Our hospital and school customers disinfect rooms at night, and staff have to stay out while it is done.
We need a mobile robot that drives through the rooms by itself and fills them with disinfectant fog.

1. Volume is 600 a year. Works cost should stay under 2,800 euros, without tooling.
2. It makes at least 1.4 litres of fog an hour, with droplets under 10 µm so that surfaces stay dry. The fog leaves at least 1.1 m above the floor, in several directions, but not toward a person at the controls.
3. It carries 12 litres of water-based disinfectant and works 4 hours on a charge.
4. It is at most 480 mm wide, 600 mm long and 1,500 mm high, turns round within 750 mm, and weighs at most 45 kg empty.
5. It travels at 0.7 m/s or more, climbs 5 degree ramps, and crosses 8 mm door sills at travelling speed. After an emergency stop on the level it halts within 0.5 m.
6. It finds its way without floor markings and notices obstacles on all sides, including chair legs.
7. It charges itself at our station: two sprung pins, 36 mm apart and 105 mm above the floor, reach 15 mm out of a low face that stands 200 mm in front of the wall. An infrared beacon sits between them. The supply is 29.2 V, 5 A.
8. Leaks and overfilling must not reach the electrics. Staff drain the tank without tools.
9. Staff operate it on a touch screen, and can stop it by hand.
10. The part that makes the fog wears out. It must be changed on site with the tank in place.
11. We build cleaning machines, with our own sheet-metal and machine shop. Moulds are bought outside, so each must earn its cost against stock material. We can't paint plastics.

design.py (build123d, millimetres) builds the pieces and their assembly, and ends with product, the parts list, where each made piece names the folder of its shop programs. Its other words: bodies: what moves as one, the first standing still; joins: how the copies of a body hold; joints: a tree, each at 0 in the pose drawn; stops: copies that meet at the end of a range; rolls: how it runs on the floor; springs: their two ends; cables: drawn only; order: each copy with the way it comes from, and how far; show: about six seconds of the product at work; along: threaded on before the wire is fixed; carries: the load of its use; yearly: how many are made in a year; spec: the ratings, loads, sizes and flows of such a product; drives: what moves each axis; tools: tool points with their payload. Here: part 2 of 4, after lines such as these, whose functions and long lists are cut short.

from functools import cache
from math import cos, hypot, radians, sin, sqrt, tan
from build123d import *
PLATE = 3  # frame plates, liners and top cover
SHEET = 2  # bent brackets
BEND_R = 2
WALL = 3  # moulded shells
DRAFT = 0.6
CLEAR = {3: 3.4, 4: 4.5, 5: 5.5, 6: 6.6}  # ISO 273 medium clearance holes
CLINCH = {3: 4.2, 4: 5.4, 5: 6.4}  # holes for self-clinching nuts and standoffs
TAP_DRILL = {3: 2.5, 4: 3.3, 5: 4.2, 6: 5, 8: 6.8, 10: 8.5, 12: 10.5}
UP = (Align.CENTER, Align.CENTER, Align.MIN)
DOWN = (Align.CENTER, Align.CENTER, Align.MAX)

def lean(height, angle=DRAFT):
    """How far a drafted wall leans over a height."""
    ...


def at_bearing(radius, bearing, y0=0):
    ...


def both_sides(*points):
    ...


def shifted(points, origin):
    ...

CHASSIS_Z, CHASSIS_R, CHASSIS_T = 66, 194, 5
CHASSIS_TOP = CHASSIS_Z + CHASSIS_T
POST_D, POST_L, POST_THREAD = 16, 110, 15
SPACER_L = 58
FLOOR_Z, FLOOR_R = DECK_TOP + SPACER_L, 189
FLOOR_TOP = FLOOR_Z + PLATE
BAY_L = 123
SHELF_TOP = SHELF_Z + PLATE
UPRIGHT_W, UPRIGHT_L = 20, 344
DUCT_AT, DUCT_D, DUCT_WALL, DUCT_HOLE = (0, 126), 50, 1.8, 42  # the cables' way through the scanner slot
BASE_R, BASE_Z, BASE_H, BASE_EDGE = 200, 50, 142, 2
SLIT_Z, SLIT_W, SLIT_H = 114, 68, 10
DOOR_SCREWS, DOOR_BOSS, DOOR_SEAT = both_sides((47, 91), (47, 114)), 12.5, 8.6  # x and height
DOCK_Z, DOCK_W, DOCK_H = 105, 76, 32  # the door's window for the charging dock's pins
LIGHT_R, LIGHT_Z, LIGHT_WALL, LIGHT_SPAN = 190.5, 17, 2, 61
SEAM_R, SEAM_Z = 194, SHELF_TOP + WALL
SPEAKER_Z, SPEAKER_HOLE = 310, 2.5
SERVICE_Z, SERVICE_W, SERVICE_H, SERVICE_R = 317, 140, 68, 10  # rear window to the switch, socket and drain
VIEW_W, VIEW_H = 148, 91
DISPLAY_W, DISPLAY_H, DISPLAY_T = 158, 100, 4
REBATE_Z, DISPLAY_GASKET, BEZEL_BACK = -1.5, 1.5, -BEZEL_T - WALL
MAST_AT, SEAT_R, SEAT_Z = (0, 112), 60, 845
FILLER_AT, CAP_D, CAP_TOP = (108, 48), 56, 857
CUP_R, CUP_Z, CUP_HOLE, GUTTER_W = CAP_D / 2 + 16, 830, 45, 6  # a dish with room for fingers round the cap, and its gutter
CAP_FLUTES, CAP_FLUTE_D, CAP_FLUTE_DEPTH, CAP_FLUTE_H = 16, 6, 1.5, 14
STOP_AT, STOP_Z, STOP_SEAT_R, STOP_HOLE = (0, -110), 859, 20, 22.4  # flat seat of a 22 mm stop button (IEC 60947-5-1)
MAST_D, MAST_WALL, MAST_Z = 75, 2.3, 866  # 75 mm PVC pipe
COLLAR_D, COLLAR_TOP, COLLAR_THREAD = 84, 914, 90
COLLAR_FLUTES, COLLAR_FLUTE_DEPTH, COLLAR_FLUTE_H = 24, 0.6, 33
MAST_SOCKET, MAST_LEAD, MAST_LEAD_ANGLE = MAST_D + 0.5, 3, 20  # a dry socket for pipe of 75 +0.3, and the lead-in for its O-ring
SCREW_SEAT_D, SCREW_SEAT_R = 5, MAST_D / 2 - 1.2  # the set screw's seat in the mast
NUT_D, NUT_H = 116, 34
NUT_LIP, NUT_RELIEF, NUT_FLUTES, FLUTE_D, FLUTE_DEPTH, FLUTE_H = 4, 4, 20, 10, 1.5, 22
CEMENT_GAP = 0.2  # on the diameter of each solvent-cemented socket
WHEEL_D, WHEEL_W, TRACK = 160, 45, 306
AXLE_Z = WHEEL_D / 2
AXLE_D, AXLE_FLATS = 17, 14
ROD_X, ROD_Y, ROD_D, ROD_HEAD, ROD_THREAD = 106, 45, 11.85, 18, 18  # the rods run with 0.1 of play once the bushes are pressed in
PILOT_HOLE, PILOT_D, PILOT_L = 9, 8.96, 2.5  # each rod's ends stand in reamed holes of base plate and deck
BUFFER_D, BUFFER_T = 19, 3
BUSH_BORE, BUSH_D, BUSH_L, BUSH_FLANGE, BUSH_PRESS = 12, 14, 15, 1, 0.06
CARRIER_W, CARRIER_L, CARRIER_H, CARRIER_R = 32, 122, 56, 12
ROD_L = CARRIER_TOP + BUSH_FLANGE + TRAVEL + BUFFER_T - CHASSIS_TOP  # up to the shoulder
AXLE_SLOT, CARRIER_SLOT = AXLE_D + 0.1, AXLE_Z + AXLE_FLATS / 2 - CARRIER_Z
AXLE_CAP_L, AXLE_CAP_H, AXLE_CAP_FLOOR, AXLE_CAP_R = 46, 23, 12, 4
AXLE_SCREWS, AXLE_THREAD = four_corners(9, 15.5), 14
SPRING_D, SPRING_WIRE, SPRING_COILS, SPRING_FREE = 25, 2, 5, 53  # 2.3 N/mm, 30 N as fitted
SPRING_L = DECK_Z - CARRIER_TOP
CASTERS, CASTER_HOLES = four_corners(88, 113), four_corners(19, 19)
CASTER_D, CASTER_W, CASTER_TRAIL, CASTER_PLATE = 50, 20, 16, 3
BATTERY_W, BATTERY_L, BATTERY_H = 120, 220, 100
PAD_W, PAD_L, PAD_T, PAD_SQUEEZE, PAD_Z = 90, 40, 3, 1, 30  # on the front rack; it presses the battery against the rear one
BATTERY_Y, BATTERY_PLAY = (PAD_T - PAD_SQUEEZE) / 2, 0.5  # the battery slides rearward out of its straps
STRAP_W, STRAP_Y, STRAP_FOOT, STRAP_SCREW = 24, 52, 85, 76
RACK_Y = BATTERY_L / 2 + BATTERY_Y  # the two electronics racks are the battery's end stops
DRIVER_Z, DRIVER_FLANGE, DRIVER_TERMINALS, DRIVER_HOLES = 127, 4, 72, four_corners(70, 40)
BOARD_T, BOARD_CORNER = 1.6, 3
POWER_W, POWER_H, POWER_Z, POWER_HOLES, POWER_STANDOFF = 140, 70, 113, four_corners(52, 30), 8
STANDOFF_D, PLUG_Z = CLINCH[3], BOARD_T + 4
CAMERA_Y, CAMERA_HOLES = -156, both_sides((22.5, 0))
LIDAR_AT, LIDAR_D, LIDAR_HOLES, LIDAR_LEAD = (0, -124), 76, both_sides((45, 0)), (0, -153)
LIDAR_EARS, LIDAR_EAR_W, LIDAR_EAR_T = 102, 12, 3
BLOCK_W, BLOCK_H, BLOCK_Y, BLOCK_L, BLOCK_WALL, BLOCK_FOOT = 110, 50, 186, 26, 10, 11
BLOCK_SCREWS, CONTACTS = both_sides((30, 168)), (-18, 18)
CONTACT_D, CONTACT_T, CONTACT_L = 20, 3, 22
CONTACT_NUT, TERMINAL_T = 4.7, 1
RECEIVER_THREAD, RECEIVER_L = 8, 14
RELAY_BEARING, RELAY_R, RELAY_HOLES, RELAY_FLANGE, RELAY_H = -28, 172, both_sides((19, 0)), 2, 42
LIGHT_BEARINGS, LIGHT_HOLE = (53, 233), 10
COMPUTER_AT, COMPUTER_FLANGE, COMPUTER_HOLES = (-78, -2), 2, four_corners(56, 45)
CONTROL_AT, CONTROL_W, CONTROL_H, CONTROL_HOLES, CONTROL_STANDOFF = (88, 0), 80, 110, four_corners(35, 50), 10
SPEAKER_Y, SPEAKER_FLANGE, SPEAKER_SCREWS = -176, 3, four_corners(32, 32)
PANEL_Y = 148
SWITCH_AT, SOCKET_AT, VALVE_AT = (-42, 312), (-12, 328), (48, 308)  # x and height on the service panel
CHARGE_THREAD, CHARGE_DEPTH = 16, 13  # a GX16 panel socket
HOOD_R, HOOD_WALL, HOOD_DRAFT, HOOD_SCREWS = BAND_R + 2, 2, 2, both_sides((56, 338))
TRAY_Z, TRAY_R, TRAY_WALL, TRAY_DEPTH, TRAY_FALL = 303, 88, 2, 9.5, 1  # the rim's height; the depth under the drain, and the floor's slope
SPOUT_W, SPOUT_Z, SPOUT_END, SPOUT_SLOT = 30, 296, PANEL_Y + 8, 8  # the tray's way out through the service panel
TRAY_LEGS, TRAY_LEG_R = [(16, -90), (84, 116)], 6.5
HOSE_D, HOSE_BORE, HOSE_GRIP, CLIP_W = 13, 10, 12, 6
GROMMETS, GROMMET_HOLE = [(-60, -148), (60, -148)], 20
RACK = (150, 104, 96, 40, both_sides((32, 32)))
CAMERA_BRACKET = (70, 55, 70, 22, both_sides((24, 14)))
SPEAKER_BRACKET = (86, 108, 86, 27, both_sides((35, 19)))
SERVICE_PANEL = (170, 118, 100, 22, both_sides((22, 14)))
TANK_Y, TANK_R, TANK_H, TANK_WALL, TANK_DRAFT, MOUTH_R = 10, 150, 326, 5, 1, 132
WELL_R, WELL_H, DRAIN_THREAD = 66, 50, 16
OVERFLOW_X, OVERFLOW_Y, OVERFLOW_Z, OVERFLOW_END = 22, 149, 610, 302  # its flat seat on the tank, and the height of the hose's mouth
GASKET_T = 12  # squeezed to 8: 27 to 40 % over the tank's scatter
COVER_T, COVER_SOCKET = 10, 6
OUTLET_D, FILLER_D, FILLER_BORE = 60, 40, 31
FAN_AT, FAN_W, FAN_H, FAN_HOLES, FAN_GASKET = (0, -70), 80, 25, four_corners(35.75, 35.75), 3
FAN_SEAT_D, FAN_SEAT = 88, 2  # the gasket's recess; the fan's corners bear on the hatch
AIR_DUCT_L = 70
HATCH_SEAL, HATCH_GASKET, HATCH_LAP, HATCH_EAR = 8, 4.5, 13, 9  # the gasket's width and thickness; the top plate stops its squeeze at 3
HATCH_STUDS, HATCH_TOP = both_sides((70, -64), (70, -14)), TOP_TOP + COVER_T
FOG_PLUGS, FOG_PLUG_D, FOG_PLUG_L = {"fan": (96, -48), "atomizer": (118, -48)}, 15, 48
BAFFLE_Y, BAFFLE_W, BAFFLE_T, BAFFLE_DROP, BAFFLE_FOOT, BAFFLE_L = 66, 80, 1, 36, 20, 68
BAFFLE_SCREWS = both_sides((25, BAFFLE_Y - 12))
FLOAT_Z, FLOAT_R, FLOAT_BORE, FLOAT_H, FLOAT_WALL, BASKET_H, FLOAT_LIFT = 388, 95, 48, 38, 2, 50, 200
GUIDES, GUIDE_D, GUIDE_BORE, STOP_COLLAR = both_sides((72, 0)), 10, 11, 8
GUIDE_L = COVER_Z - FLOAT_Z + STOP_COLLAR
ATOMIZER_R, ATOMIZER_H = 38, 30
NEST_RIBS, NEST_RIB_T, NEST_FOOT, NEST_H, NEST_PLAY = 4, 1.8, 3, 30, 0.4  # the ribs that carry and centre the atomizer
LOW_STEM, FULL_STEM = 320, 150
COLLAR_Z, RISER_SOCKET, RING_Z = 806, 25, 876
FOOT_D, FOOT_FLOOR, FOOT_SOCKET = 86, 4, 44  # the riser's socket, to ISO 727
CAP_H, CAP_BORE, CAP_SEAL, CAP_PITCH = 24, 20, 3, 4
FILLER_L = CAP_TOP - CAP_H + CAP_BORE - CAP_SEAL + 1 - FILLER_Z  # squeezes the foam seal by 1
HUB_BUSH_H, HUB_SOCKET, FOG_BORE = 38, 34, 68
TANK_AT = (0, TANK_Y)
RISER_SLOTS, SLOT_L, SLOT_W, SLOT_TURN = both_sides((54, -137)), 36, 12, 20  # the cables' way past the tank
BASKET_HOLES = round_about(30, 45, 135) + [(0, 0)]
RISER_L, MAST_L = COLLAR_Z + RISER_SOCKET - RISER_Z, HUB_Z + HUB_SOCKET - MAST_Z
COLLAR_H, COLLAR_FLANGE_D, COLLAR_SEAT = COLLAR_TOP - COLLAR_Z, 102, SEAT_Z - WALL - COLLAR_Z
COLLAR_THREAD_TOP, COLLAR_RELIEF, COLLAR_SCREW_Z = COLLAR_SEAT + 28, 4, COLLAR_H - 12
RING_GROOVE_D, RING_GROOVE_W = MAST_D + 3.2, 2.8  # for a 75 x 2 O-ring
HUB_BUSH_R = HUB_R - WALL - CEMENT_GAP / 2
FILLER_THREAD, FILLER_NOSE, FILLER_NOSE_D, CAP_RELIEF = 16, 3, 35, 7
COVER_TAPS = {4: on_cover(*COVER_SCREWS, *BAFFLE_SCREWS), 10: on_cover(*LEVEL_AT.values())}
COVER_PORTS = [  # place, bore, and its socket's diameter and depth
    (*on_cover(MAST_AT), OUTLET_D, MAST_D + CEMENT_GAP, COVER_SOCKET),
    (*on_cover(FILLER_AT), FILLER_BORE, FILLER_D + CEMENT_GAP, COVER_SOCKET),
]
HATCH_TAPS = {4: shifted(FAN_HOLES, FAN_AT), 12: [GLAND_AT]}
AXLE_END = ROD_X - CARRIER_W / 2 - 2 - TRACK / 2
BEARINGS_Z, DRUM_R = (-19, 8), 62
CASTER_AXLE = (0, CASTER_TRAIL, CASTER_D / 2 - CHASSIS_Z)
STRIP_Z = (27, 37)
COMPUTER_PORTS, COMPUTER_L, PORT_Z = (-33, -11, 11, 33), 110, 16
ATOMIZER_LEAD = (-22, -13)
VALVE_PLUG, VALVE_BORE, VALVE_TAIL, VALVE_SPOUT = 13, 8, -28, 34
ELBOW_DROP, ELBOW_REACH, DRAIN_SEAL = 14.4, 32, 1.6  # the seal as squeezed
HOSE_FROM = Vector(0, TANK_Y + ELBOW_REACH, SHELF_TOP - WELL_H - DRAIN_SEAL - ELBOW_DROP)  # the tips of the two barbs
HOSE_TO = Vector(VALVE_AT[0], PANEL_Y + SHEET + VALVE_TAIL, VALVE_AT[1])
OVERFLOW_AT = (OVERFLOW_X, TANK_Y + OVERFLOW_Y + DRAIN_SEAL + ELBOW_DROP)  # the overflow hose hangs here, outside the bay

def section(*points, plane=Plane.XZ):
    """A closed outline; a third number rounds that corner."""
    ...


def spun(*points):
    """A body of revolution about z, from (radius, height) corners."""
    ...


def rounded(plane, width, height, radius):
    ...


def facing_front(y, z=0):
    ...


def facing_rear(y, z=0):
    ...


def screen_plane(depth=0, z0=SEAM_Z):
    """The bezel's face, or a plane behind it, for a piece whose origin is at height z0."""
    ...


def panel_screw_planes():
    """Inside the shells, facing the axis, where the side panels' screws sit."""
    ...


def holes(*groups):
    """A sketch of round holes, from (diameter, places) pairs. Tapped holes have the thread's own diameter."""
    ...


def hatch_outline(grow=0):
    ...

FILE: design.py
# ======================================================================== Bent brackets
def bent_strip(path, thickness, width):
    """Sheet bent at right angles along a centre line of (y, z) corners, so wide along x."""
    corners = [Vector(*p) for p in path]
    lefts = [(b - a).normalized().rotate(Axis.Z, 90) for a, b in zip(corners, corners[1:])]
    outline = []
    for side in (1, -1):
        edge = [tuple(corners[0] + lefts[0] * (side * thickness / 2))[:2]]
        for corner, before, after in zip(corners[1:], lefts, lefts[1:]):
            inside = before.cross(after).Z * side > 0
            edge.append((*tuple(corner + (before + after) * (side * thickness / 2))[:2], BEND_R if inside else BEND_R + thickness))
        outline += (edge + [tuple(corners[-1] + lefts[-1] * (side * thickness / 2))[:2]])[::side]
    with BuildPart() as strip:
        extrude(section(*outline, plane=Plane.YZ), width / 2, both=True)
    return strip.part


def angle_bracket(sizes, foot_hole, cutouts):
    """A wall with its back at y = 0 on a foot that points to +y; the cut-outs are drawn in x and height."""
    width, height, foot_width, foot, screws = sizes
    with BuildPart() as bracket:
        add(bent_strip([(foot, SHEET / 2), (SHEET / 2, SHEET / 2), (SHEET / 2, height)], SHEET, width))
        if foot_width < width:
            with Locations(*both_sides(((width + foot_width) / 4, 0))):
                Box((width - foot_width) / 2, 3 * foot, 8, align=UP, mode=Mode.SUBTRACT)
        fillet(bracket.edges().filter_by(Axis.Y).group_by(Axis.Z)[-1] + bracket.edges().filter_by(Axis.Z).group_by(Axis.Y)[-1], 4)
        extrude(holes((foot_hole, screws)), SHEET, mode=Mode.SUBTRACT)
        extrude(Plane.XZ * cutouts, -SHEET, mode=Mode.SUBTRACT)
    return bracket.part


def make_electronics_rack():
    """Has the holes for both the motor driver (front) and the power board (rear)."""
    return angle_bracket(RACK, CLEAR[4], holes((CLINCH[3], shifted(DRIVER_HOLES, (0, DRIVER_Z - CHASSIS_TOP))),
        (STANDOFF_D, shifted(POWER_HOLES, (0, POWER_Z - CHASSIS_TOP)))))


def make_camera_bracket():
    return angle_bracket(CAMERA_BRACKET, CLINCH[4], holes((CLEAR[3], shifted(CAMERA_HOLES, (0, SLIT_Z - CHASSIS_TOP)))))


def make_speaker_bracket():
    middle = (0, SPEAKER_Z - FLOOR_TOP)
    return angle_bracket(SPEAKER_BRACKET, CLEAR[4], holes((70, [middle]), (CLINCH[3], shifted(SPEAKER_SCREWS, middle))))


def make_service_panel():
    """Its wall faces the rear, so x runs as on the robot."""
    switch, socket, valve, spout, *screws = shifted([SWITCH_AT, SOCKET_AT, VALVE_AT, (VALVE_AT[0], SPOUT_Z + 0.5), *HOOD_SCREWS], (0, -FLOOR_TOP))
    with BuildSketch() as cutouts:
        add(holes((CHARGE_THREAD + 0.3, [socket]), (12.3, [valve]), (CLINCH[4], screws)))
        with Locations(switch):
            Rectangle(19.3, 13)  # snap-in rocker switch
        with Locations(spout):
            Rectangle(SPOUT_W + 1, SPOUT_SLOT, align=(Align.CENTER, Align.MAX))
    return angle_bracket(SERVICE_PANEL, CLEAR[4], cutouts.sketch)


def make_battery_strap():
    """A hat over the battery, here lying along y."""
    side, top, low = (BATTERY_W + SHEET) / 2 + BATTERY_PLAY, BATTERY_H + BATTERY_PLAY + SHEET / 2, SHEET / 2
    with BuildPart() as strap:
        add(bent_strip([(-STRAP_FOOT, low), (-side, low), (-side, top), (side, top), (side, low), (STRAP_FOOT, low)], SHEET, STRAP_W))
        fillet(strap.edges().filter_by(Axis.Z).filter_by(lambda e: abs(e.center().Y) > STRAP_FOOT - 1), 4)
        extrude(holes((CLINCH[5], [(0, -STRAP_SCREW), (0, STRAP_SCREW)])), SHEET, mode=Mode.SUBTRACT)
    return strap.part


def make_baffle():
    """Hangs under the fog outlet and keeps splashes out of the mast; z = 0 is the cover's underside."""
    top = -BAFFLE_T / 2
    with BuildPart() as baffle:
        add(bent_strip([(-BAFFLE_FOOT, top), (0, top), (0, -BAFFLE_DROP), (BAFFLE_L, -BAFFLE_DROP)], BAFFLE_T, BAFFLE_W))
        ends = baffle.edges().filter_by(Axis.Z).group_by(Axis.Y)
        fillet(ends[-1], 25)
        fillet(baffle.edges().filter_by(Axis.Z).group_by(Axis.Y)[0], 4)
        extrude(holes((CLEAR[4], shifted(BAFFLE_SCREWS, (0, -BAFFLE_Y)))), -BAFFLE_T, mode=Mode.SUBTRACT)
    return baffle.part


# ======================================================================== Gaskets and pads, drawn unsqueezed
def ring(outer, bore, height):
    with BuildPart() as part:
        with BuildSketch():
            Circle(outer / 2)
            Circle(bore / 2, mode=Mode.SUBTRACT)
        extrude(amount=height)
    return part.part


def make_buffer():
    return ring(BUFFER_D, ROD_D - 0.25, BUFFER_T)


def make_tank_gasket():
    return ring(2 * MOUTH_R + 28, 2 * MOUTH_R + 2, GASKET_T)


def make_cap_seal():
    return ring(FILLER_D + 0.5, FILLER_BORE - 4, CAP_SEAL)


def make_drain_seal():
    return ring(DRAIN_THREAD + 10, DRAIN_THREAD, 2)


def make_battery_pad():
    with BuildPart() as pad:
        extrude(rounded(Plane.XY, PAD_W, PAD_L, 8), PAD_T)
    return pad.part


def make_display_gasket():
    with BuildPart() as gasket:
        with BuildSketch():
            RectangleRounded(DISPLAY_W - 0.5, DISPLAY_H - 0.5, 1)
            RectangleRounded(VIEW_W + 1, VIEW_H + 1, 1.5, mode=Mode.SUBTRACT)
        extrude(amount=DISPLAY_GASKET)
    return gasket.part


def make_hatch_gasket():
    with BuildPart() as gasket:
        with BuildSketch():
            add(hatch_outline(HATCH_SEAL))
            add(hatch_outline(0.5), mode=Mode.SUBTRACT)
        extrude(amount=HATCH_GASKET)
    return gasket.part


def make_fan_gasket():
    return ring(FAN_SEAT_D - 0.5, MAST_D + 0.5, FAN_GASKET)


# ======================================================================== Posts and suspension
def tapped_hole(thread, depth=POST_THREAD):
    """A blind tapped hole down from z = 0: thread, three pitches and 1 mm of bare drilling, and the drill's point."""
    core = TAP_DRILL[thread] / 2
    floor = -depth - 3 * (thread - 2 * core) - 1
    return spun((0, 0), (thread / 2, 0), (thread / 2, -depth), (core, -depth), (core, floor), (0, floor - core / tan(radians(59))))


def tapped_bar(diameter, length, thread=6, ends=2):
    with BuildPart() as bar:
        Cylinder(diameter / 2, length, align=UP)
        chamfer(bar.edges().filter_by(GeomType.CIRCLE), 0.5)
        with Locations(*[Pos(0, 0, length), Rot(180, 0, 0)][:ends]):
            add(tapped_hole(thread), mode=Mode.SUBTRACT)
    return bar.part


def make_post():
    return tapped_bar(POST_D, POST_L)


def make_slot_spacer():
    return tapped_bar(POST_D, SPACER_L)


def make_bay_post():
    return tapped_bar(POST_D, BAY_L)


def make_float_guide():
    return tapped_bar(GUIDE_D, GUIDE_L, thread=5, ends=1)


def make_guide_rod():
    """The carrier runs on the thin end; the thick end guides the spring, and its shoulder is the upper stop. A pilot at each end locates it."""
    thin, thick, pilot, low, high = ROD_D / 2, ROD_HEAD / 2, PILOT_D / 2, -PILOT_L, POST_L + PILOT_L
    with BuildPart() as rod:
        add(spun((0, low), (pilot - 0.3, low), (pilot, low + 0.3), (pilot, 0), (thin - 0.3, 0), (thin, 0.3), (thin, ROD_L), (thick - 0.5, ROD_L),
            (thick, ROD_L + 0.5), (thick, POST_L - 0.5), (thick - 0.5, POST_L), (pilot, POST_L), (pilot, high - 0.3), (pilot - 0.3, high), (0, high)))
        with Locations(Pos(0, 0, high), Pos(0, 0, low) * Rot(180, 0, 0)):
            add(tapped_hole(6, ROD_THREAD), mode=Mode.SUBTRACT)
    return rod.part


def make_spring():
    return ring(SPRING_D, SPRING_D - 2 * SPRING_WIRE, SPRING_L)


def make_carrier():
    """Slides on two rods; the axle's upper flat bears in the slot under it."""
    with BuildPart() as carrier:
        extrude(rounded(Plane.XY, CARRIER_W, CARRIER_L, CARRIER_R), CARRIER_H)
        Box(CARRIER_W, AXLE_SLOT, CARRIER_SLOT, align=UP, mode=Mode.SUBTRACT)
        with Locations((0, -ROD_Y), (0, ROD_Y)):
            Cylinder(BUSH_D / 2, CARRIER_H, align=UP, mode=Mode.SUBTRACT)
        chamfer(carrier.edges().filter_by(GeomType.CIRCLE).filter_by(lambda e: abs(e.radius - BUSH_D / 2) < 0.01), 0.5)
        with Locations(*(Pos(x, y) * Rot(180, 0, 0) for x, y in AXLE_SCREWS)):
            add(tapped_hole(6, AXLE_THREAD), mode=Mode.SUBTRACT)
    return carrier.part


def make_axle_cap():
    with BuildPart() as cap:
        with BuildSketch():
            RectangleRounded(CARRIER_W, AXLE_CAP_L, AXLE_CAP_R)
            add(holes((CLEAR[6], AXLE_SCREWS)), mode=Mode.SUBTRACT)
        extrude(amount=AXLE_CAP_H)
        with Locations((0, 0, AXLE_CAP_FLOOR)):
            Box(CARRIER_W, AXLE_SLOT, AXLE_CAP_H, align=UP, mode=Mode.SUBTRACT)
    return cap.part


def upright_section():
    """Stock 20 x 20 T-slot profile, slot 6, with a 5 mm core hole."""
    half = UPRIGHT_W / 2
    with BuildSketch() as profile:
        RectangleRounded(UPRIGHT_W, UPRIGHT_W, 1.5)
        with PolarLocations(0, 4):
            Polygon((half, -3), (half, 3), (8.2, 3), (8.2, 5.5), (7, 5.5), (4.5, 3), (4.5, -3), (7, -5.5), (8.2, -5.5), (8.2, -3), align=None,
                mode=Mode.SUBTRACT)
        Circle(TAP_DRILL[6] / 2, mode=Mode.SUBTRACT)
    return profile.sketch


def make_upright():
    with BuildPart() as upright:
        extrude(upright_section(), UPRIGHT_L)
        with Locations((0, 0, 0), (0, 0, UPRIGHT_L - POST_THREAD)):
            Cylinder(3, POST_THREAD, align=UP, mode=Mode.SUBTRACT)
    return upright.part


def make_cable_duct():
    return ring(DUCT_D, DUCT_D - 2 * DUCT_WALL, SPACER_L - 0.3)


# ======================================================================== Charging contacts
def make_contact_block():
    """An insulating angle that carries the contacts, the dock's receiver and the rear door; its face is y = 0."""
    with BuildPart() as block:
        extrude(section((0, 0), (0, BLOCK_H), (-BLOCK_WALL, BLOCK_H), (-BLOCK_WALL, BLOCK_FOOT), (-BLOCK_L, BLOCK_FOOT), (-BLOCK_L, 0), plane=Plane.YZ),
            BLOCK_W / 2, both=True)
        extrude(holes((CLEAR[4], shifted(BLOCK_SCREWS, (0, -BLOCK_Y)))), BLOCK_FOOT, mode=Mode.SUBTRACT)
        extrude(Plane.XZ * holes((CLEAR[5], [(x, DOCK_Z - CHASSIS_TOP) for x in CONTACTS]), (4, shifted(DOOR_SCREWS, (0, -CHASSIS_TOP))),
            (RECEIVER_THREAD, [(0, DOCK_Z - CHASSIS_TOP)])), BLOCK_WALL, mode=Mode.SUBTRACT)
    return block.part


def make_contact():
    """A flat head on an M5 shank."""
    head = CONTACT_D / 2
    with BuildPart() as contact:
        add(spun((0, -CONTACT_L), (1.9, -CONTACT_L), (2.5, 0.6 - CONTACT_L), (2.5, 0), (head, 0), (head, CONTACT_T - 1), (head - 1, CONTACT_T), (0, CONTACT_T)))
    return contact.part


# ======================================================================== Tank and fog unit
def overflow_seat(inset=0):
    return Plane(origin=(OVERFLOW_X, OVERFLOW_Y - inset, OVERFLOW_Z - SHELF_TOP), z_dir=(0, 1, 0))


def tank_body(inset=0):
    """A drum with a well in its floor and a flat seat for the overflow; z = 0 stands on the shelf."""
    top, well = TANK_R - inset, WELL_R - inset
    with BuildPart() as body:
        add(spun((0, inset - WELL_H), (well - lean(WELL_H, 2), inset - WELL_H, 12 - inset), (well, inset, 6 + inset),
            (top - lean(TANK_H, TANK_DRAFT), inset, 14 - inset), (top, TANK_H - inset, 7 - inset), (0, TANK_H - inset)))
        with Locations(overflow_seat(inset)):
            Cone(39 - 0.4 * inset, 19 - 0.4 * inset, 20, align=DOWN)
    return body.part


def make_tank():
    """12 litres stand 200 mm deep with the float in them, which leaves 129 mm for the fog. The overflow runs from 14 litres, 51 mm under the air duct."""
    with BuildPart() as tank:
        add(tank_body())
        add(tank_body(TANK_WALL), mode=Mode.SUBTRACT)
        with Locations((0, 0, TANK_H)):
            Cylinder(MOUTH_R, 20, mode=Mode.SUBTRACT)
        with Locations((0, 0, -WELL_H)):
            Cylinder(DRAIN_THREAD / 2 + 0.25, 20, mode=Mode.SUBTRACT)
        with Locations(overflow_seat()):
            Cylinder(DRAIN_THREAD / 2 + 0.25, 20, mode=Mode.SUBTRACT)
    return tank.part


def tray_body(inset=0):
    """A pan under the tank's well and a channel under the drain hose, falling toward the spout; z = 0 is the rim."""
    x, wall = VALVE_AT[0], PANEL_Y - 1 - inset
    left, right, near, far = x - 22 + inset, x + 22 - inset, x - SPOUT_W / 2 + inset, x + SPOUT_W / 2 - inset
    floor = Plane(origin=(0, TANK_Y, inset - TRAY_WALL - TRAY_DEPTH), z_dir=(0, lean(1, TRAY_FALL), 1))
    with BuildPart() as body:
        with BuildSketch():
            with Locations(TANK_AT):
                Circle(TRAY_R - inset)
            Polygon((right, TANK_Y), (right, wall), (far, wall), (far, SPOUT_END + inset), (near, SPOUT_END + inset), (near, wall), (left, wall),
                (left, TANK_Y), align=None)
        extrude(amount=-2 * TRAY_DEPTH, taper=1)
        split(bisect_by=floor, keep=Keep.TOP)
    return body.part


def tray_room():
    """What the tray holds, and the spout's cut-down walls."""
    with BuildPart() as room:
        add(tray_body(TRAY_WALL))
        extrude(section((PANEL_Y - 1.2, 0), (PANEL_Y - 1, SPOUT_Z - TRAY_Z), (SPOUT_END + 2, SPOUT_Z - TRAY_Z), (SPOUT_END + 2, 0),
            plane=Plane.YZ.offset(VALVE_AT[0])), SPOUT_W / 2 + 1, both=True)
        depth = TRAY_Z - FLOOR_TOP - TRAY_WALL
        with Locations(*TRAY_LEGS):
            Cone(TRAY_LEG_R - TRAY_WALL, TRAY_LEG_R - TRAY_WALL + lean(depth, 1), depth, align=DOWN)
    return room.part


def make_drip_tray():
    """Keeps what leaks from the tank or its drain off the electrics, and leads it out into the service hood. It stands on two hollow legs."""
    height = TRAY_Z - FLOOR_TOP
    with BuildPart() as tray:
        add(tray_body())
        with BuildSketch():
            for (x, y), (dx, dy) in zip(TRAY_LEGS, ((0, 12), (-12, 0))):
                SlotCenterPoint((x + dx, y + dy), (x, y), 2 * TRAY_LEG_R + 7)
        extrude(amount=-TRAY_WALL)
        with Locations(*TRAY_LEGS):
            Cone(TRAY_LEG_R, TRAY_LEG_R + lean(height, 1), height, align=DOWN)
            Cylinder(CLEAR[4] / 2, height, align=DOWN, mode=Mode.SUBTRACT)
        add(tray_room(), mode=Mode.SUBTRACT)
    return tray.part


def make_tank_cover():
    """What is screwed into it is sealed with PTFE paste."""
    with BuildPart() as cover:
        with BuildSketch():
            Circle(TANK_R)
            add(holes(*COVER_TAPS.items(), (CLEAR[5], GUIDES)), mode=Mode.SUBTRACT)
            add(Pos(0, -TANK_Y) * hatch_outline(), mode=Mode.SUBTRACT)
        extrude(amount=COVER_T)
        for place, bore, socket, depth in COVER_PORTS:
            with Locations((*place, COVER_T)):
                CounterBoreHole(bore / 2, socket / 2, depth)
    return cover.part


def make_hatch():
    """Carries fan and air duct. With the lid off and four knurled nuts undone it lifts away, and the atomizer follows on its lead."""
    with BuildPart() as hatch:
        with BuildSketch() as outline:
            add(hatch_outline(HATCH_LAP))
            for x, y in HATCH_STUDS:
                SlotCenterPoint((x / 2, y), (x, y), 2 * HATCH_EAR)
            fillet(outline.vertices().filter_by(lambda v: any(abs(abs(v.Y - y) - HATCH_EAR) < 0.01 for _, y in HATCH_STUDS)
                and abs(v.X) < HATCH_STUDS[0][0] - 1), 6.5)
            add(holes(*HATCH_TAPS.items(), (CLEAR[4], HATCH_STUDS)), mode=Mode.SUBTRACT)
        extrude(amount=COVER_T)
        with Locations((*FAN_AT, COVER_T)):
            CounterBoreHole((MAST_D + CEMENT_GAP) / 2, FAN_SEAT_D / 2, FAN_SEAT)
    return hatch.part


def make_float():
    """A ring trough round a basket. The atomizer stands loose on the basket's ribs, 3 mm over the inlet holes, with its discs 36 mm under the surface."""
    wall, slope = FLOAT_WALL, lean(1, 1)
    outer = lambda z: FLOAT_R + slope * (z - FLOAT_H)
    bore = lambda z: FLOAT_BORE + slope * (z - FLOAT_H)
    with BuildPart() as ring_float:
        add(spun((0, -BASKET_H), (bore(-BASKET_H) + wall, -BASKET_H, 3), (bore(0) + wall + 0.6, 0), (outer(0), 0, 3), (FLOAT_R, FLOAT_H),
            (FLOAT_R - wall, FLOAT_H),
                 (outer(wall) - wall, wall, 1), (FLOAT_BORE + wall, wall, 1), (FLOAT_BORE + wall - 0.5, FLOAT_H), (FLOAT_BORE, FLOAT_H),
                 (bore(-BASKET_H), wall - BASKET_H, 1), (0, wall - BASKET_H)))
        with Locations(*GUIDES):
            Cone(GUIDE_BORE / 2 + wall + 0.6, GUIDE_BORE / 2 + wall, FLOAT_H, align=UP)
            Cone(GUIDE_BORE / 2, GUIDE_BORE / 2 + 0.4, FLOAT_H, align=UP, mode=Mode.SUBTRACT)
        for reach, height in ((ATOMIZER_R + NEST_PLAY, NEST_H), (ATOMIZER_R / 2, NEST_FOOT)):
            with BuildSketch(Plane.XY.offset(wall - BASKET_H)), PolarLocations(reach, NEST_RIBS):
                Rectangle(FLOAT_BORE - 0.3 - reach, NEST_RIB_T, align=(Align.MIN, Align.CENTER))
            extrude(amount=height, taper=DRAFT)
        with Locations((0, 0, wall - BASKET_H + NEST_H)):
            Cone(ATOMIZER_R, FLOAT_BORE - 2, FLOAT_BORE - 2 - ATOMIZER_R, align=DOWN, mode=Mode.SUBTRACT)  # lead-in
        extrude(Plane.XY.offset(-BASKET_H) * holes((12, BASKET_HOLES)), wall, mode=Mode.SUBTRACT)
    return ring_float.part


def make_float_cap():
    """Hot-plate welded on the float's rims."""
    with BuildPart() as cap:
        with BuildSketch():
            Circle(FLOAT_R)
            add(holes((2 * FLOAT_BORE, [(0, 0)]), (GUIDE_BORE + 0.8, GUIDES)), mode=Mode.SUBTRACT)
        extrude(amount=FLOAT_WALL)
    return cap.part


def pipe(length):
    return ring(MAST_D, MAST_D - 2 * MAST_WALL, length)


def make_air_duct():
    return pipe(AIR_DUCT_L)


def make_riser():
    return pipe(RISER_L)


def make_riser_foot():
    """Its spigot and shoulder are cemented to the tank's cover, and its deep socket holds the riser square."""
    outer, spigot, socket, top = FOOT_D / 2, MAST_D / 2, (MAST_D + CEMENT_GAP) / 2, FOOT_FLOOR + FOOT_SOCKET
    with BuildPart() as foot:
        add(spun((OUTLET_D / 2, -COVER_SOCKET), (spigot - 0.5, -COVER_SOCKET), (spigot, 0.5 - COVER_SOCKET), (spigot, 0), (outer, 0), (outer, top - 1),
            (outer - 1, top), (socket + 1, top), (socket, top - 1), (socket, FOOT_FLOOR), (OUTLET_D / 2, FOOT_FLOOR)))
    return foot.part


def make_mast():
    """The set screw's tip stands in the blind seat at the back, so the mast locks only the right way round."""
    outer, bore = MAST_D / 2, MAST_D / 2 - MAST_WALL
    with BuildPart() as mast:
        add(spun((bore, 0), (outer - lean(MAST_LEAD, MAST_LEAD_ANGLE), 0), (outer, MAST_LEAD), (outer, MAST_L), (bore, MAST_L)))
        with Locations(facing_rear(SCREW_SEAT_R, COLLAR_Z + COLLAR_SCREW_Z - MAST_Z)):
            Cylinder(SCREW_SEAT_D / 2, MAST_WALL, align=UP, mode=Mode.SUBTRACT)
    return mast.part


def collar_flutes():
    return PolarLocations(COLLAR_D / 2 + FLUTE_D / 2 - COLLAR_FLUTE_DEPTH, COLLAR_FLUTES, 180 / COLLAR_FLUTES)


def make_mast_collar():
    """A bulkhead fitting: cemented on the riser, clamped in the lid by its nut, with an O-ring socket for the mast."""
    body, flange, thread, socket = COLLAR_D / 2, COLLAR_FLANGE_D / 2, COLLAR_THREAD / 2, (MAST_D + CEMENT_GAP) / 2
    mast, dry = MAST_Z - COLLAR_Z, MAST_SOCKET / 2
    with BuildPart() as collar:
        add(spun((socket + 1, 0), (body, 0), (body, COLLAR_SEAT - 5), (flange, COLLAR_SEAT - 5), (flange, COLLAR_SEAT), (thread - 1.5, COLLAR_SEAT),
            (thread - 1.5, COLLAR_SEAT + COLLAR_RELIEF),
                 (thread, COLLAR_SEAT + COLLAR_RELIEF), (thread, COLLAR_THREAD_TOP - 1.5), (thread - 1.5, COLLAR_THREAD_TOP), (body, COLLAR_THREAD_TOP),
                 (body, COLLAR_H - 1), (body - 1, COLLAR_H),
                 (dry + 1, COLLAR_H), (dry, COLLAR_H - 1), (dry, mast), (FOG_BORE / 2, mast), (FOG_BORE / 2, RISER_SOCKET), (socket, RISER_SOCKET),
                 (socket, 1)))
        with Locations((0, 0, RING_Z - COLLAR_Z)):
            Cylinder(RING_GROOVE_D / 2, RING_GROOVE_W, mode=Mode.SUBTRACT)
        with Locations(facing_rear(body, COLLAR_SCREW_Z)):
            Cylinder(2, 12, mode=Mode.SUBTRACT)  # M4
        with Locations((0, 0, COLLAR_H)), collar_flutes():
            Cylinder(FLUTE_D / 2, COLLAR_FLUTE_H, align=DOWN, mode=Mode.SUBTRACT)
    return collar.part


def make_collar_nut():
    rim, thread, lip, under = NUT_D / 2, COLLAR_THREAD / 2, COLLAR_D / 2 + 0.4, NUT_H - NUT_LIP
    with BuildPart() as nut:
        add(spun((thread, 0), (rim, 0), (rim, NUT_H - 2), (rim - 2, NUT_H), (lip, NUT_H), (lip, under), (thread + 0.3, under),
            (thread + 0.3, under - NUT_RELIEF), (thread, under - NUT_RELIEF)))
        with Locations((0, 0, NUT_H)), PolarLocations(rim + FLUTE_D / 2 - FLUTE_DEPTH, NUT_FLUTES):
            Cylinder(FLUTE_D / 2, FLUTE_H, align=DOWN, mode=Mode.SUBTRACT)
    return nut.part


def make_hub_bush():
    """Reduces the hub to the mast; its taper is the hub's."""
    socket, top = (MAST_D + CEMENT_GAP) / 2, HUB_BUSH_R - lean(HUB_BUSH_H)
    with BuildPart() as bush:
        add(spun((socket + 1, 0), (HUB_BUSH_R, 0), (top, HUB_BUSH_H), (FOG_BORE / 2, HUB_BUSH_H), (FOG_BORE / 2, HUB_SOCKET), (socket, HUB_SOCKET),
            (socket, 1)))
    return bush.part


def make_filler_neck():
    """The plain nose leads the cap on, and presses its seal."""
    outer, bore, nose, thread = FILLER_D / 2, FILLER_BORE / 2, FILLER_NOSE_D / 2, FILLER_L - FILLER_NOSE
    with BuildPart() as neck:
        add(spun((bore, 0), (outer, 0), (outer, thread - (outer - nose)), (nose, thread), (nose, FILLER_L), (bore, FILLER_L)))
    return neck.part


def make_filler_cap():
    """M40 x 4, off in three and a half turns; the seal is captive in the thread's relief."""
    rim, thread = CAP_D / 2, FILLER_D / 2
    with BuildPart() as cap:
        add(spun((thread, 0), (rim, 0), (rim, CAP_H, 2), (0, CAP_H), (0, CAP_BORE), (thread + 0.3, CAP_BORE), (thread + 0.3, CAP_BORE - CAP_RELIEF),
            (thread, CAP_BORE - CAP_RELIEF)))
        with Locations((0, 0, CAP_H)), PolarLocations(rim + CAP_FLUTE_D / 2 - CAP_FLUTE_DEPTH, CAP_FLUTES):
            Cylinder(CAP_FLUTE_D / 2, CAP_FLUTE_H, align=DOWN, mode=Mode.SUBTRACT)
    return cap.part


# ======================================================================== Boards (bare)
def bare_board(width, height, places):
    with BuildPart() as board:
        with BuildSketch():
            RectangleRounded(width, height, BOARD_CORNER)
            add(holes((3.2, places)), mode=Mode.SUBTRACT)
        extrude(amount=BOARD_T)
    return board.part


def make_power_board():
    return bare_board(POWER_W, POWER_H, POWER_HOLES)


def make_control_board():
    return bare_board(CONTROL_W, CONTROL_H, CONTROL_HOLES)


# ======================================================================== Bought units
def make_motor_axle():
    """The hub motor's parts have z outward and their origin in the wheel's middle."""
    shoulder = ROD_X + CARRIER_W / 2 - TRACK / 2
    with BuildPart() as axle:
        add(spun((3.5, AXLE_END), (AXLE_D / 2 - 0.5, AXLE_END), (AXLE_D / 2, AXLE_END + 0.5), (AXLE_D / 2, -9), (11, -9), (11, 8), (AXLE_D / 2, 8),
            (AXLE_D / 2, 17.5), (0, 17.5), (0, 0), (3.5, 0)))
        with Locations(*((side * (AXLE_FLATS / 2 + 2), 0, shoulder) for side in (1, -1))):
            Box(4, AXLE_D, 40, align=DOWN, mode=Mode.SUBTRACT)
    return axle.part


def make_motor_stator():
    """27 wound teeth on a spider."""
    with BuildPart() as stator:
        add(spun((11, -3), (30, -3), (30, -10), (36, -10), (36, 10), (30, 10), (30, 3), (11, 3)))
        with PolarLocations(42.5, 27):
            Box(14, 7, 26)
        with PolarLocations(50.8, 27):
            Box(2.8, 9.5, 20)
    return stator.part


def make_motor_encoder():
    with BuildPart() as encoder:
        add(ring(56, 26, 1.6))
        with Locations((0, 0, 1.6)), PolarLocations(24.5, 3):
            Box(4, 6, 1.4, align=UP)
    return encoder.part


def make_motor_drum():
    """The rotor, with 30 magnets and the outer bearing's seat."""
    with BuildPart() as drum:
        add(spun((56, -19), (DRUM_R, -19), (DRUM_R, 21), (0, 21), (0, 18.5), (15, 18.5), (15, 18), (17.5, 18), (17.5, 8), (21.5, 8), (21.5, 17), (56, 17)))
        with PolarLocations(54.7, 30):
            Box(3, 9.5, 20)
    return drum.part


def make_motor_cover():
    with BuildPart() as cover:
        add(spun((9, -22), (DRUM_R, -22), (DRUM_R, -19), (56, -19), (56, -16), (53, -16), (53, -19), (21.5, -19), (21.5, -9), (17.5, -9), (17.5, -19),
            (15, -19), (15, -19.5), (9, -19.5)))
    return cover.part


def make_bearing_inner():
    return ring(22.8, AXLE_D, 10)  # 6003-2RS


def make_bearing_outer():
    return ring(35, 23, 10)


def make_tyre():
    half, tread = WHEEL_W / 2, WHEEL_D / 2
    grooves = [p for z in (-6, 6) for p in ((tread, z - 1), (tread - 2, z - 1), (tread - 2, z + 1), (tread, z + 1))]
    with BuildPart() as tyre:
        add(spun((DRUM_R, -half), (tread, -half, 10), *grooves, (tread, half, 10), (DRUM_R, half)))
    return tyre.part

def make_bush():
    seat = (BUSH_D + BUSH_PRESS) / 2
    with BuildPart() as bush:
        add(spun((BUSH_BORE / 2, BUSH_FLANGE), (10, BUSH_FLANGE), (10, 0), (seat, 0), (seat, BUSH_FLANGE - BUSH_L), (BUSH_BORE / 2, BUSH_FLANGE - BUSH_L)))
    return bush.part


def make_caster_plate():
    with BuildPart() as plate:
        with BuildSketch():
            RectangleRounded(50, 50, 6)
            add(holes((CLEAR[5], CASTER_HOLES)), mode=Mode.SUBTRACT)
        extrude(amount=-CASTER_PLATE)
        add(spun((0, -CASTER_PLATE), (18, -CASTER_PLATE), (18, -8), (4, -8), (4, -13.1), (8, -13.1), (8, -15), (0, -15)))
    return plate.part


def make_caster_fork():
    _, y, z = CASTER_AXLE
    with BuildPart() as fork:
        add(spun((4.05, -8.05), (19, -8.05), (19, -13), (4.05, -13)))
        for x in (-CASTER_W / 2 - 3, CASTER_W / 2 + 1):
            extrude(section((-13, -12), (y - 5, z - 7, 6), (y + 9, z - 7, 6), (13, -12), plane=Plane.YZ.offset(x)), 2)
        with Locations(CASTER_AXLE):
            Cylinder(3, CASTER_W + 8, rotation=(0, 90, 0))
    return fork.part


def make_caster_wheel():
    half = CASTER_W / 2
    with BuildPart() as wheel:
        add(spun((3.05, -half - 0.9), (7, -half - 0.9), (7, -half), (CASTER_D / 2, -half, 5), (CASTER_D / 2, half, 5), (7, half), (7, half + 0.9),
            (3.05, half + 0.9)))
    return wheel.part


def make_battery():
    with BuildPart() as battery:
        Box(BATTERY_W, BATTERY_L, BATTERY_H, align=UP)
        fillet(battery.edges(), 4)
    return battery.part


def make_motor_driver():
    """A finned case on a flange, with a terminal block at each end."""
    with BuildPart() as driver:
        with BuildSketch():
            RectangleRounded(150, 92, 3)
            add(holes((CLEAR[3], DRIVER_HOLES)), mode=Mode.SUBTRACT)
        extrude(amount=DRIVER_FLANGE)
        Box(128, 92, 31, align=UP)
        with Locations((0, 0, 31)), GridLocations(10, 0, 11, 1):
            Box(5, 92, 5, align=DOWN, mode=Mode.SUBTRACT)
        with Locations((0, 0, 12)):
            Box(2 * DRIVER_TERMINALS, 62, 12, align=UP)
    return driver.part


def make_brake_relay():
    """Its flange is z = 0, its blade terminals on top."""
    with BuildPart() as relay:
        with BuildSketch():
            RectangleRounded(45, 21.5, 3)
            add(holes((CLEAR[3], RELAY_HOLES)), mode=Mode.SUBTRACT)
        extrude(amount=RELAY_FLANGE)
        Box(28, 21.5, RELAY_H - 6, align=UP)
        with GridLocations(6.5, 4.4, 4, 4):
            Box(0.8, 2.8, RELAY_H, align=UP)
    return relay.part


def make_dock_receiver():
    """A threaded barrel; its bezel stands on z = 0."""
    with BuildPart() as receiver:
        add(spun((0, -RECEIVER_L), (RECEIVER_THREAD / 2, -RECEIVER_L), (RECEIVER_THREAD / 2, 0), (5.5, 0), (5.5, 2.5, 1), (0, 2.5)))
    return receiver.part


def make_fog_plug():
    """A coupled plug and socket along y, in a clip."""
    with BuildPart() as plug:
        Box(FOG_PLUG_D + 3, 20, 4, align=UP)
        with Locations((0, 0, FOG_PLUG_D / 2 + 2)):
            Cylinder(FOG_PLUG_D / 2 - 1.5, FOG_PLUG_L, rotation=(90, 0, 0))
            Cylinder(FOG_PLUG_D / 2, 14, rotation=(90, 0, 0))
    return plug.part


def make_camera():
    """Its back is z = 0."""
    with BuildPart() as camera:
        with BuildSketch():
            SlotOverall(90, 25)
        extrude(amount=25)
        extrude(holes((3, CAMERA_HOLES)), 6, mode=Mode.SUBTRACT)
        extrude(Plane.XY.offset(25) * holes((8, [(-25, 0), (-8, 0), (25, 0)])), -1, mode=Mode.SUBTRACT)
    return camera.part


def make_lidar_base():
    """Its ears are screwed down from above, so it comes out through the slot."""
    with BuildPart() as base:
        add(spun((0, 0), (LIDAR_D / 2, 0), (LIDAR_D / 2, 20, 2), (5, 20), (5, 30), (7, 30), (7, 32), (0, 32)))
        with BuildSketch():
            SlotOverall(LIDAR_EARS, LIDAR_EAR_W)
            add(holes((CLEAR[3], LIDAR_HOLES)), mode=Mode.SUBTRACT)
        extrude(amount=LIDAR_EAR_T)
    return base.part


def make_lidar_head():
    with BuildPart() as head:
        add(spun((5.05, 20.1), (9, 20.1), (9, 21), (35, 21), (35, 41, 4), (0, 41), (0, 32.1), (7.1, 32.1), (7.1, 29.9), (5.05, 29.9)))
        extrude(facing_front(-30, 30) * holes((10, both_sides((11, 0)))), 6, mode=Mode.SUBTRACT)
    return head.part


def make_light_strip():
    """Stuck behind the diffuser; it shines down along it."""
    (low, high), face = STRIP_Z, lambda z: LIGHT_R - LIGHT_WALL - lean(z) - 0.05
    with BuildPart() as strip:
        revolve(section((face(low), low), (face(high), high), (face(high) - 2.5, high), (face(low) - 2.5, low)).rotate(Axis.Z, -148), Axis.Z, 116)
    return strip.part


def make_ring_terminal():
    with BuildPart() as terminal:
        with BuildSketch():
            Circle(5)
            with Locations((0, 7)):
                Rectangle(5, 14)
            Circle(2.65, mode=Mode.SUBTRACT)
        extrude(amount=TERMINAL_T)
        with Locations((0, 12, 2.5)):
            Cylinder(2.5, 7, rotation=(90, 0, 0))
    return terminal.part


def make_computer():
    """A fanless box with four sockets at each end."""
    with BuildPart() as computer:
        with BuildSketch():
            RectangleRounded(124, COMPUTER_L, 3)
            add(holes((CLEAR[4], COMPUTER_HOLES)), mode=Mode.SUBTRACT)
        extrude(amount=COMPUTER_FLANGE)
        Box(100, COMPUTER_L, 38, align=UP)
        with Locations((0, 0, 38)), GridLocations(8, 0, 11, 1):
            Box(4, COMPUTER_L, 7, align=DOWN, mode=Mode.SUBTRACT)
        with Locations(*((x, way * COMPUTER_L / 2, PORT_Z) for x in COMPUTER_PORTS for way in (1, -1))):
            Box(14, 6, 8, mode=Mode.SUBTRACT)
    return computer.part


def make_speaker():
    """Its rim is z = 0, its magnet behind."""
    with BuildPart() as speaker:
        with BuildSketch():
            RectangleRounded(78, 78, 8)
            add(holes((CLEAR[3], SPEAKER_SCREWS)), mode=Mode.SUBTRACT)
        extrude(amount=SPEAKER_FLANGE)
        add(spun((0, 0), (36, 0), (36, 4), (20, 17), (23, 17), (23, 30), (0, 30)))
        add(spun((0, 0), (33, 0), (12, 12), (0, 9)), mode=Mode.SUBTRACT)
    return speaker.part


def make_display():
    """Glass at z = 0, its driver board behind; the lead's socket faces down from the board's lower edge."""
    with BuildPart() as display:
        extrude(rounded(Plane.XY, DISPLAY_W, DISPLAY_H, 1), -DISPLAY_T)
        Box(110, 60, DISPLAY_T + 10, align=DOWN)
    return display.part


def make_stop_button():
    with BuildPart() as button:
        add(spun((0, -32), (10, -32), (10, -14), (11, -14), (11, 0), (15, 0), (15, 7), (9, 7), (9, 11), (20, 11), (20, 21, 6), (0, 23)))
    return button.part


def make_stop_nut():
    return ring(29, 22, 5)


def make_rocker_switch():
    with BuildPart() as switch:
        Box(21, 15, 2, align=UP)
        Box(19, 12.7, 11, align=DOWN)
        Box(7.8, 4.8, 17, align=DOWN)
        extrude(section((-9.5, -7), (9.5, -7), (10.1, -SHEET - 0.05), (-10.1, -SHEET - 0.05)), 2, both=True)
        extrude(section((-8.3, 2), (8.3, 2), (8.3, 5), (-8.3, 3)), 5, both=True)
    return switch.part


def make_charge_socket():
    """The panel's face is z = 0; the charger's plug is keyed, and screws on."""
    barrel = CHARGE_THREAD / 2
    with BuildPart() as socket:
        add(spun((0, -CHARGE_DEPTH), (5, -CHARGE_DEPTH), (5, -8), (barrel, -8), (barrel, 0), (9.5, 0), (9.5, 2), (barrel, 2), (barrel, 7), (6.5, 7),
            (6.5, -4), (0, -4)))
        with Locations((-3.5, 0, -4), (3.5, 0, -4)):
            Cylinder(1.25, 8, align=UP)
        with Locations((0, 6.5, -4)):
            Cylinder(1, 11, align=UP)
    return socket.part


def barb(tip, way):
    """The ridge at a spigot's end, 1 mm over the hose's bore."""
    return [(HOSE_BORE / 2 - 0.2, tip), (HOSE_BORE / 2 + 0.5, tip + 2.5 * way), (HOSE_BORE / 2, tip + 2.8 * way)]


def make_valve_body():
    """The panel's face is z = 0; the tank's barb is behind, and the spout in front takes a hose to the bucket."""
    with BuildPart() as body:
        Box(18, 20, 22, align=UP)
        add(spun((0, VALVE_TAIL), *barb(VALVE_TAIL, 1), (5, -12), (6, -12), (6, 0), (5, 0), *barb(VALVE_SPOUT, -1)[::-1], (0, VALVE_SPOUT)))
        Cylinder(VALVE_BORE / 2, 80, mode=Mode.SUBTRACT)
        with Locations(Pos(0, -8, VALVE_PLUG) * Rot(-90, 0, 0)):
            add(spun((0, 0), (7, 0), (7, 15), (4, 15), (4, 18), (0, 18)), mode=Mode.SUBTRACT)
    return body.part


def make_valve_plug():
    with BuildPart() as plug:
        add(spun((0, -7.95), (6.97, -7.95), (6.97, 6.95), (3.97, 6.95), (3.97, 12), (0, 12)))
        Cylinder(VALVE_BORE / 2, 20, rotation=(0, 90, 0), mode=Mode.SUBTRACT)
        with Locations((0, 0, 11)):
            Box(22, 5, 10, align=UP)
    return plug.part


def make_drain_elbow():
    """Its flange's face is z = 0, and its barb points to +y."""
    with BuildPart() as elbow:
        add(spun((0, -22), (8, -22), (8, -4), (13, -4), (13, 0), (DRAIN_THREAD / 2, 0), (DRAIN_THREAD / 2, 15), (0, 15)))
        with Locations(facing_rear(0, -ELBOW_DROP)):
            add(spun((0, 0), (HOSE_BORE / 2, 0), *barb(ELBOW_REACH, -1)[::-1], (0, ELBOW_REACH)))
            Cylinder(VALVE_BORE / 2, ELBOW_REACH, align=UP, mode=Mode.SUBTRACT)
        with Locations((0, 0, -19)):
            Cylinder(5, 40, align=UP, mode=Mode.SUBTRACT)
    return elbow.part


def make_drain_hose():
    end, grip = HOSE_TO - HOSE_FROM, Vector(0, HOSE_GRIP, 0)
    with BuildPart() as hose:
        with BuildLine():
            Line(-grip, (0, 0, 0))
            Bezier((0, 0, 0), 3 * grip, end - 3 * grip, end)
            Line(end, end + grip)
        with BuildSketch(facing_rear(-HOSE_GRIP)):
            Circle(HOSE_D / 2)
            Circle(HOSE_BORE / 2, mode=Mode.SUBTRACT)
        sweep()
    return hose.part


def make_overflow_hose():
    return ring(HOSE_D, HOSE_BORE, OVERFLOW_Z - ELBOW_REACH + HOSE_GRIP - OVERFLOW_END)


def make_hose_clip():
    with BuildPart() as clip:
        add(ring(HOSE_D + 1.4, HOSE_D - 0.2, CLIP_W))
        with Locations(*both_sides((3, HOSE_D / 2 + 2.4))):
            Box(0.8, 6, CLIP_W / 2, align=UP)
    return clip.part


def make_atomizer():
    """Three piezo discs in clamp rings, a dry-run probe and a sealed lead."""
    with BuildPart() as atomizer:
        add(spun((0, 0), (ATOMIZER_R, 0, 2), (ATOMIZER_R, ATOMIZER_H, 2), (0, ATOMIZER_H)))
        with Locations((0, 0, ATOMIZER_H)):
            with Locations(*(at_bearing(21, b) for b in (0, 120, 240))):
                Cylinder(13, 2, align=UP)
                Cylinder(8, 6, mode=Mode.SUBTRACT)
            with Locations(ATOMIZER_LEAD):
                Cone(5, 3, 18, align=UP)
            with Locations((0, 24)):
                Box(5, 14, 20, align=UP)
                Box(5, 7, 16, align=UP, mode=Mode.SUBTRACT)
    return atomizer.part


def make_stop_collar():
    return ring(22, GUIDE_D, STOP_COLLAR)


def level_switch(length):
    """A reed switch in a stem that screws into the cover from below, with its float at the foot."""
    with BuildPart() as switch:
        add(spun((0, -length), (7, -length), (7, 3 - length), (12, 3 - length, 3), (12, 27 - length, 3), (4, 27 - length), (4, -5), (9, -5), (9, 0), (5, 0),
            (5, 14), (0, 14)))
    return switch.part


def make_low_switch():
    return level_switch(LOW_STEM)


def make_full_switch():
    return level_switch(FULL_STEM)


def make_fan_frame():
    with BuildPart() as frame:
        with BuildSketch():
            RectangleRounded(FAN_W, FAN_W, 4)
            add(holes((76, [(0, 0)]), (CLEAR[4], FAN_HOLES)), mode=Mode.SUBTRACT)
        extrude(amount=FAN_H)
        add(spun((0, 0), (17, 0), (17, 3), (11, 3), (11, 17), (13, 17), (13, 19), (0, 19)))
        with PolarLocations(27, 4, 45):
            Box(24, 3, 3, align=UP)
    return frame.part


def make_fan_impeller():
    with BuildPart() as impeller:
        with PolarLocations(26, 7), Locations((0, 0, 14)):
            Box(20, 20, 1.2, rotation=(45, 0, 0))
        add(spun((0, 4), (18, 4), (18, 24, 2), (0, 24)))
        add(spun((0, 4), (11.05, 4), (11.05, 16.9), (13.1, 16.9), (13.1, 19.1), (0, 19.1)), mode=Mode.SUBTRACT)
    return impeller.part


def make_antenna():
    with BuildPart() as antenna:
        add(spun((0, 0), (23, 0), (22, 14, 5), (0, 14)))
    return antenna.part


def grommet(hole, plate=PLATE, wall=2.5):
    waist, bore = hole / 2, hole / 2 - wall
    return spun((bore, -2), (waist - 0.5, -2), (waist + 0.8, 0), (waist, 0), (waist, plate), (waist + 2, plate), (waist + 2, plate + 1.5), (bore, plate + 1.5))


def make_grommet():
    return grommet(GROMMET_HOLE)


def make_small_grommet():
    return grommet(LIGHT_HOLE, CHASSIS_T)


def make_duct_grommet():
    return grommet(DUCT_HOLE)


def make_filler_grommet():
    """Squeezed 11 % between lid and filler neck."""
    return grommet(CUP_HOLE, WALL, 2.8)


def make_slot_grommet():
    with BuildPart() as liner:
        with BuildSketch():
            SlotOverall(SLOT_L + 0.4, SLOT_W + 0.4)
        extrude(amount=PLATE)
        with BuildSketch(Plane.XY.offset(PLATE)):
            SlotOverall(SLOT_L + 2.5, SLOT_W + 2.5)
        extrude(amount=1)
        with BuildSketch():
            SlotOverall(SLOT_L - 2, SLOT_W - 2)
        extrude(amount=PLATE + 1, mode=Mode.SUBTRACT)
    return liner.part


def make_gland():
    with BuildPart() as gland:
        with BuildSketch():
            RegularPolygon(7.5, 6, major_radius=False)
        extrude(amount=3.5)
        add(spun((0, -8), (6, -8), (6, 5.5), (8.3, 5.5), (8.3, 17), (6, 22), (0, 22)))
        Cylinder(2.5, 60, mode=Mode.SUBTRACT)
    return gland.part


def make_o_ring():
    with BuildPart() as o_ring:
        Torus(MAST_D / 2 + 1, 1)
    return o_ring.part


# ======================================================================== Standard fasteners
def screw(thread, length, head, height, key, button=False):
    with BuildPart() as part:
        crown = [(head / 2, 0.15 * height), (0.45 * head, 0.45 * height), (0.33 * head, 0.82 * height),
            (0.2 * head, height)] if button else [(head / 2, height - 0.4), (head / 2 - 0.4, height)]
        add(spun((0, -length), (0.39 * thread, -length), (thread / 2, 0.11 * thread - length), (thread / 2, 0), (head / 2, 0), *crown, (0, height)))
        with BuildSketch(Plane.XY.offset(height)):
            RegularPolygon(key / 2, 6, major_radius=False)
        extrude(amount=-0.6 * height, mode=Mode.SUBTRACT)
    return part.part


def button_screw(thread, length):
    return screw(thread, length, *{3: (5.7, 1.65, 2), 4: (7.6, 2.2, 2.5), 5: (9.5, 2.75, 3), 6: (10.5, 3.3, 4)}[thread], button=True)


def make_flange_screw():
    with BuildPart() as part:
        add(button_screw(6, 16))
        Cylinder(6.8, 1.2, align=UP)
    return part.part


def cap_screw(thread, length):
    return screw(thread, length, *{4: (7, 4, 3), 5: (8.5, 5, 4), 6: (10, 6, 5)}[thread])


def make_countersunk_screw():
    return spun((0, -8), (1.5, -8), (1.5, -1.86), (3.36, 0), (0, 0))


def make_set_screw():
    return spun((0, -6), (1.55, -6), (2, -5.5), (2, 0), (0, 0))


def insert(thread):
    return spun((thread / 2, -4), (thread / 2 + 0.5, -4), (thread / 2 + 0.5, 0), (thread / 2, 0))


def clinch_nut(thread):
    (body, height), shank = {3: (6.3, 1.5), 4: (7.9, 2), 5: (8.7, 2)}[thread], CLINCH[thread] / 2
    return spun((thread / 2, -0.9), (shank, -0.9), (shank, 0), (body / 2, 0), (body / 2, height), (thread / 2, height))


def make_stud():
    return spun((0, 0), (2, 0), (2, 17.5), (1.55, 18), (0, 18))


def make_knurled_nut():
    return spun((2, 0), (4, 0), (4, 5.2), (8, 5.2), (8, 9.2), (2, 9.2))


def make_lock_nut():
    with BuildPart() as lock_nut:
        add(nut(4, 7, 3.2))
        add(spun((2, 3.2), (3.3, 3.2), (2.8, 5), (2, 5)))
    return lock_nut.part


def nut(thread, flats, height):
    with BuildPart() as part:
        with BuildSketch():
            RegularPolygon(flats / 2, 6, major_radius=False)
            Circle(thread / 2, mode=Mode.SUBTRACT)
        extrude(amount=height)
    return part.part


# ======================================================================== Where things go
SIDES = {"right": Rot(0, 0, 0), "left": Rot(0, 0, 180)}  # as seen from the front
TURNED_OVER = Rot(180, 0, 0)
WHEELS = [side * Pos(TRACK / 2, 0, AXLE_Z) * Rot(0, 90, 0) for side in SIDES.values()]
RODS_BY_SIDE = [side * Pos(ROD_X, y) for side in SIDES.values() for y in (-ROD_Y, ROD_Y)]
SCREEN = screen_plane(0, 0).location
DRIVER = facing_front(-RACK_Y - SHEET, DRIVER_Z).location
POWER_BOARD = facing_rear(RACK_Y + POWER_STANDOFF, POWER_Z).location
CONTROL_BOARD = Pos(*CONTROL_AT, FLOOR_Z + CONTROL_STANDOFF)
CAMERA = facing_front(CAMERA_Y, SLIT_Z).location
SPEAKER = facing_rear(SPEAKER_Y + SHEET, SPEAKER_Z).location
STOP = Pos(*STOP_AT, STOP_Z)
FLOAT = Pos(*TANK_AT, FLOAT_Z)
ATOMIZER = FLOAT * Pos(0, 0, FLOAT_WALL - BASKET_H + NEST_FOOT)
WELL_Z = SHELF_TOP - WELL_H
ELBOW = Pos(*TANK_AT, WELL_Z - DRAIN_SEAL)
OVERFLOW = Plane(origin=(OVERFLOW_X, TANK_Y + OVERFLOW_Y + DRAIN_SEAL, OVERFLOW_Z), x_dir=(-1, 0, 0), z_dir=(0, -1, 0)).location
HOSE_CLIPS = [Pos(HOSE_FROM) * facing_front(-3).location, Pos(HOSE_TO) * facing_rear(3).location, Pos(*OVERFLOW_AT, OVERFLOW_Z - ELBOW_REACH + 3) * Rot(0, 0, -90)]
HOOD = facing_rear(PANEL_Y + SHEET, SERVICE_Z).location
CAP = Pos(*FILLER_AT, CAP_TOP - CAP_H)
DOOR = Pos(0, 0, BASE_Z)
SET_SCREW = Pos(*MAST_AT) * facing_rear(SCREW_SEAT_R + 6, COLLAR_Z + COLLAR_SCREW_Z).location
SHELL_SEATS = [Pos(0, 0, SEAM_Z) * p.location for p in panel_screw_planes()]


def on_panel(place):
    return Pos(place[0], 0, 0) * facing_rear(PANEL_Y + SHEET, place[1]).location


def on_contacts(y):
    return [Pos(x, 0, 0) * facing_front(y, DOCK_Z).location for x in CONTACTS]


def from_above(points, z):
    return [Pos(x, y, z) for x, y in points]


def from_below(points, z):
    return [Pos(x, y, z) * TURNED_OVER for x, y in points]
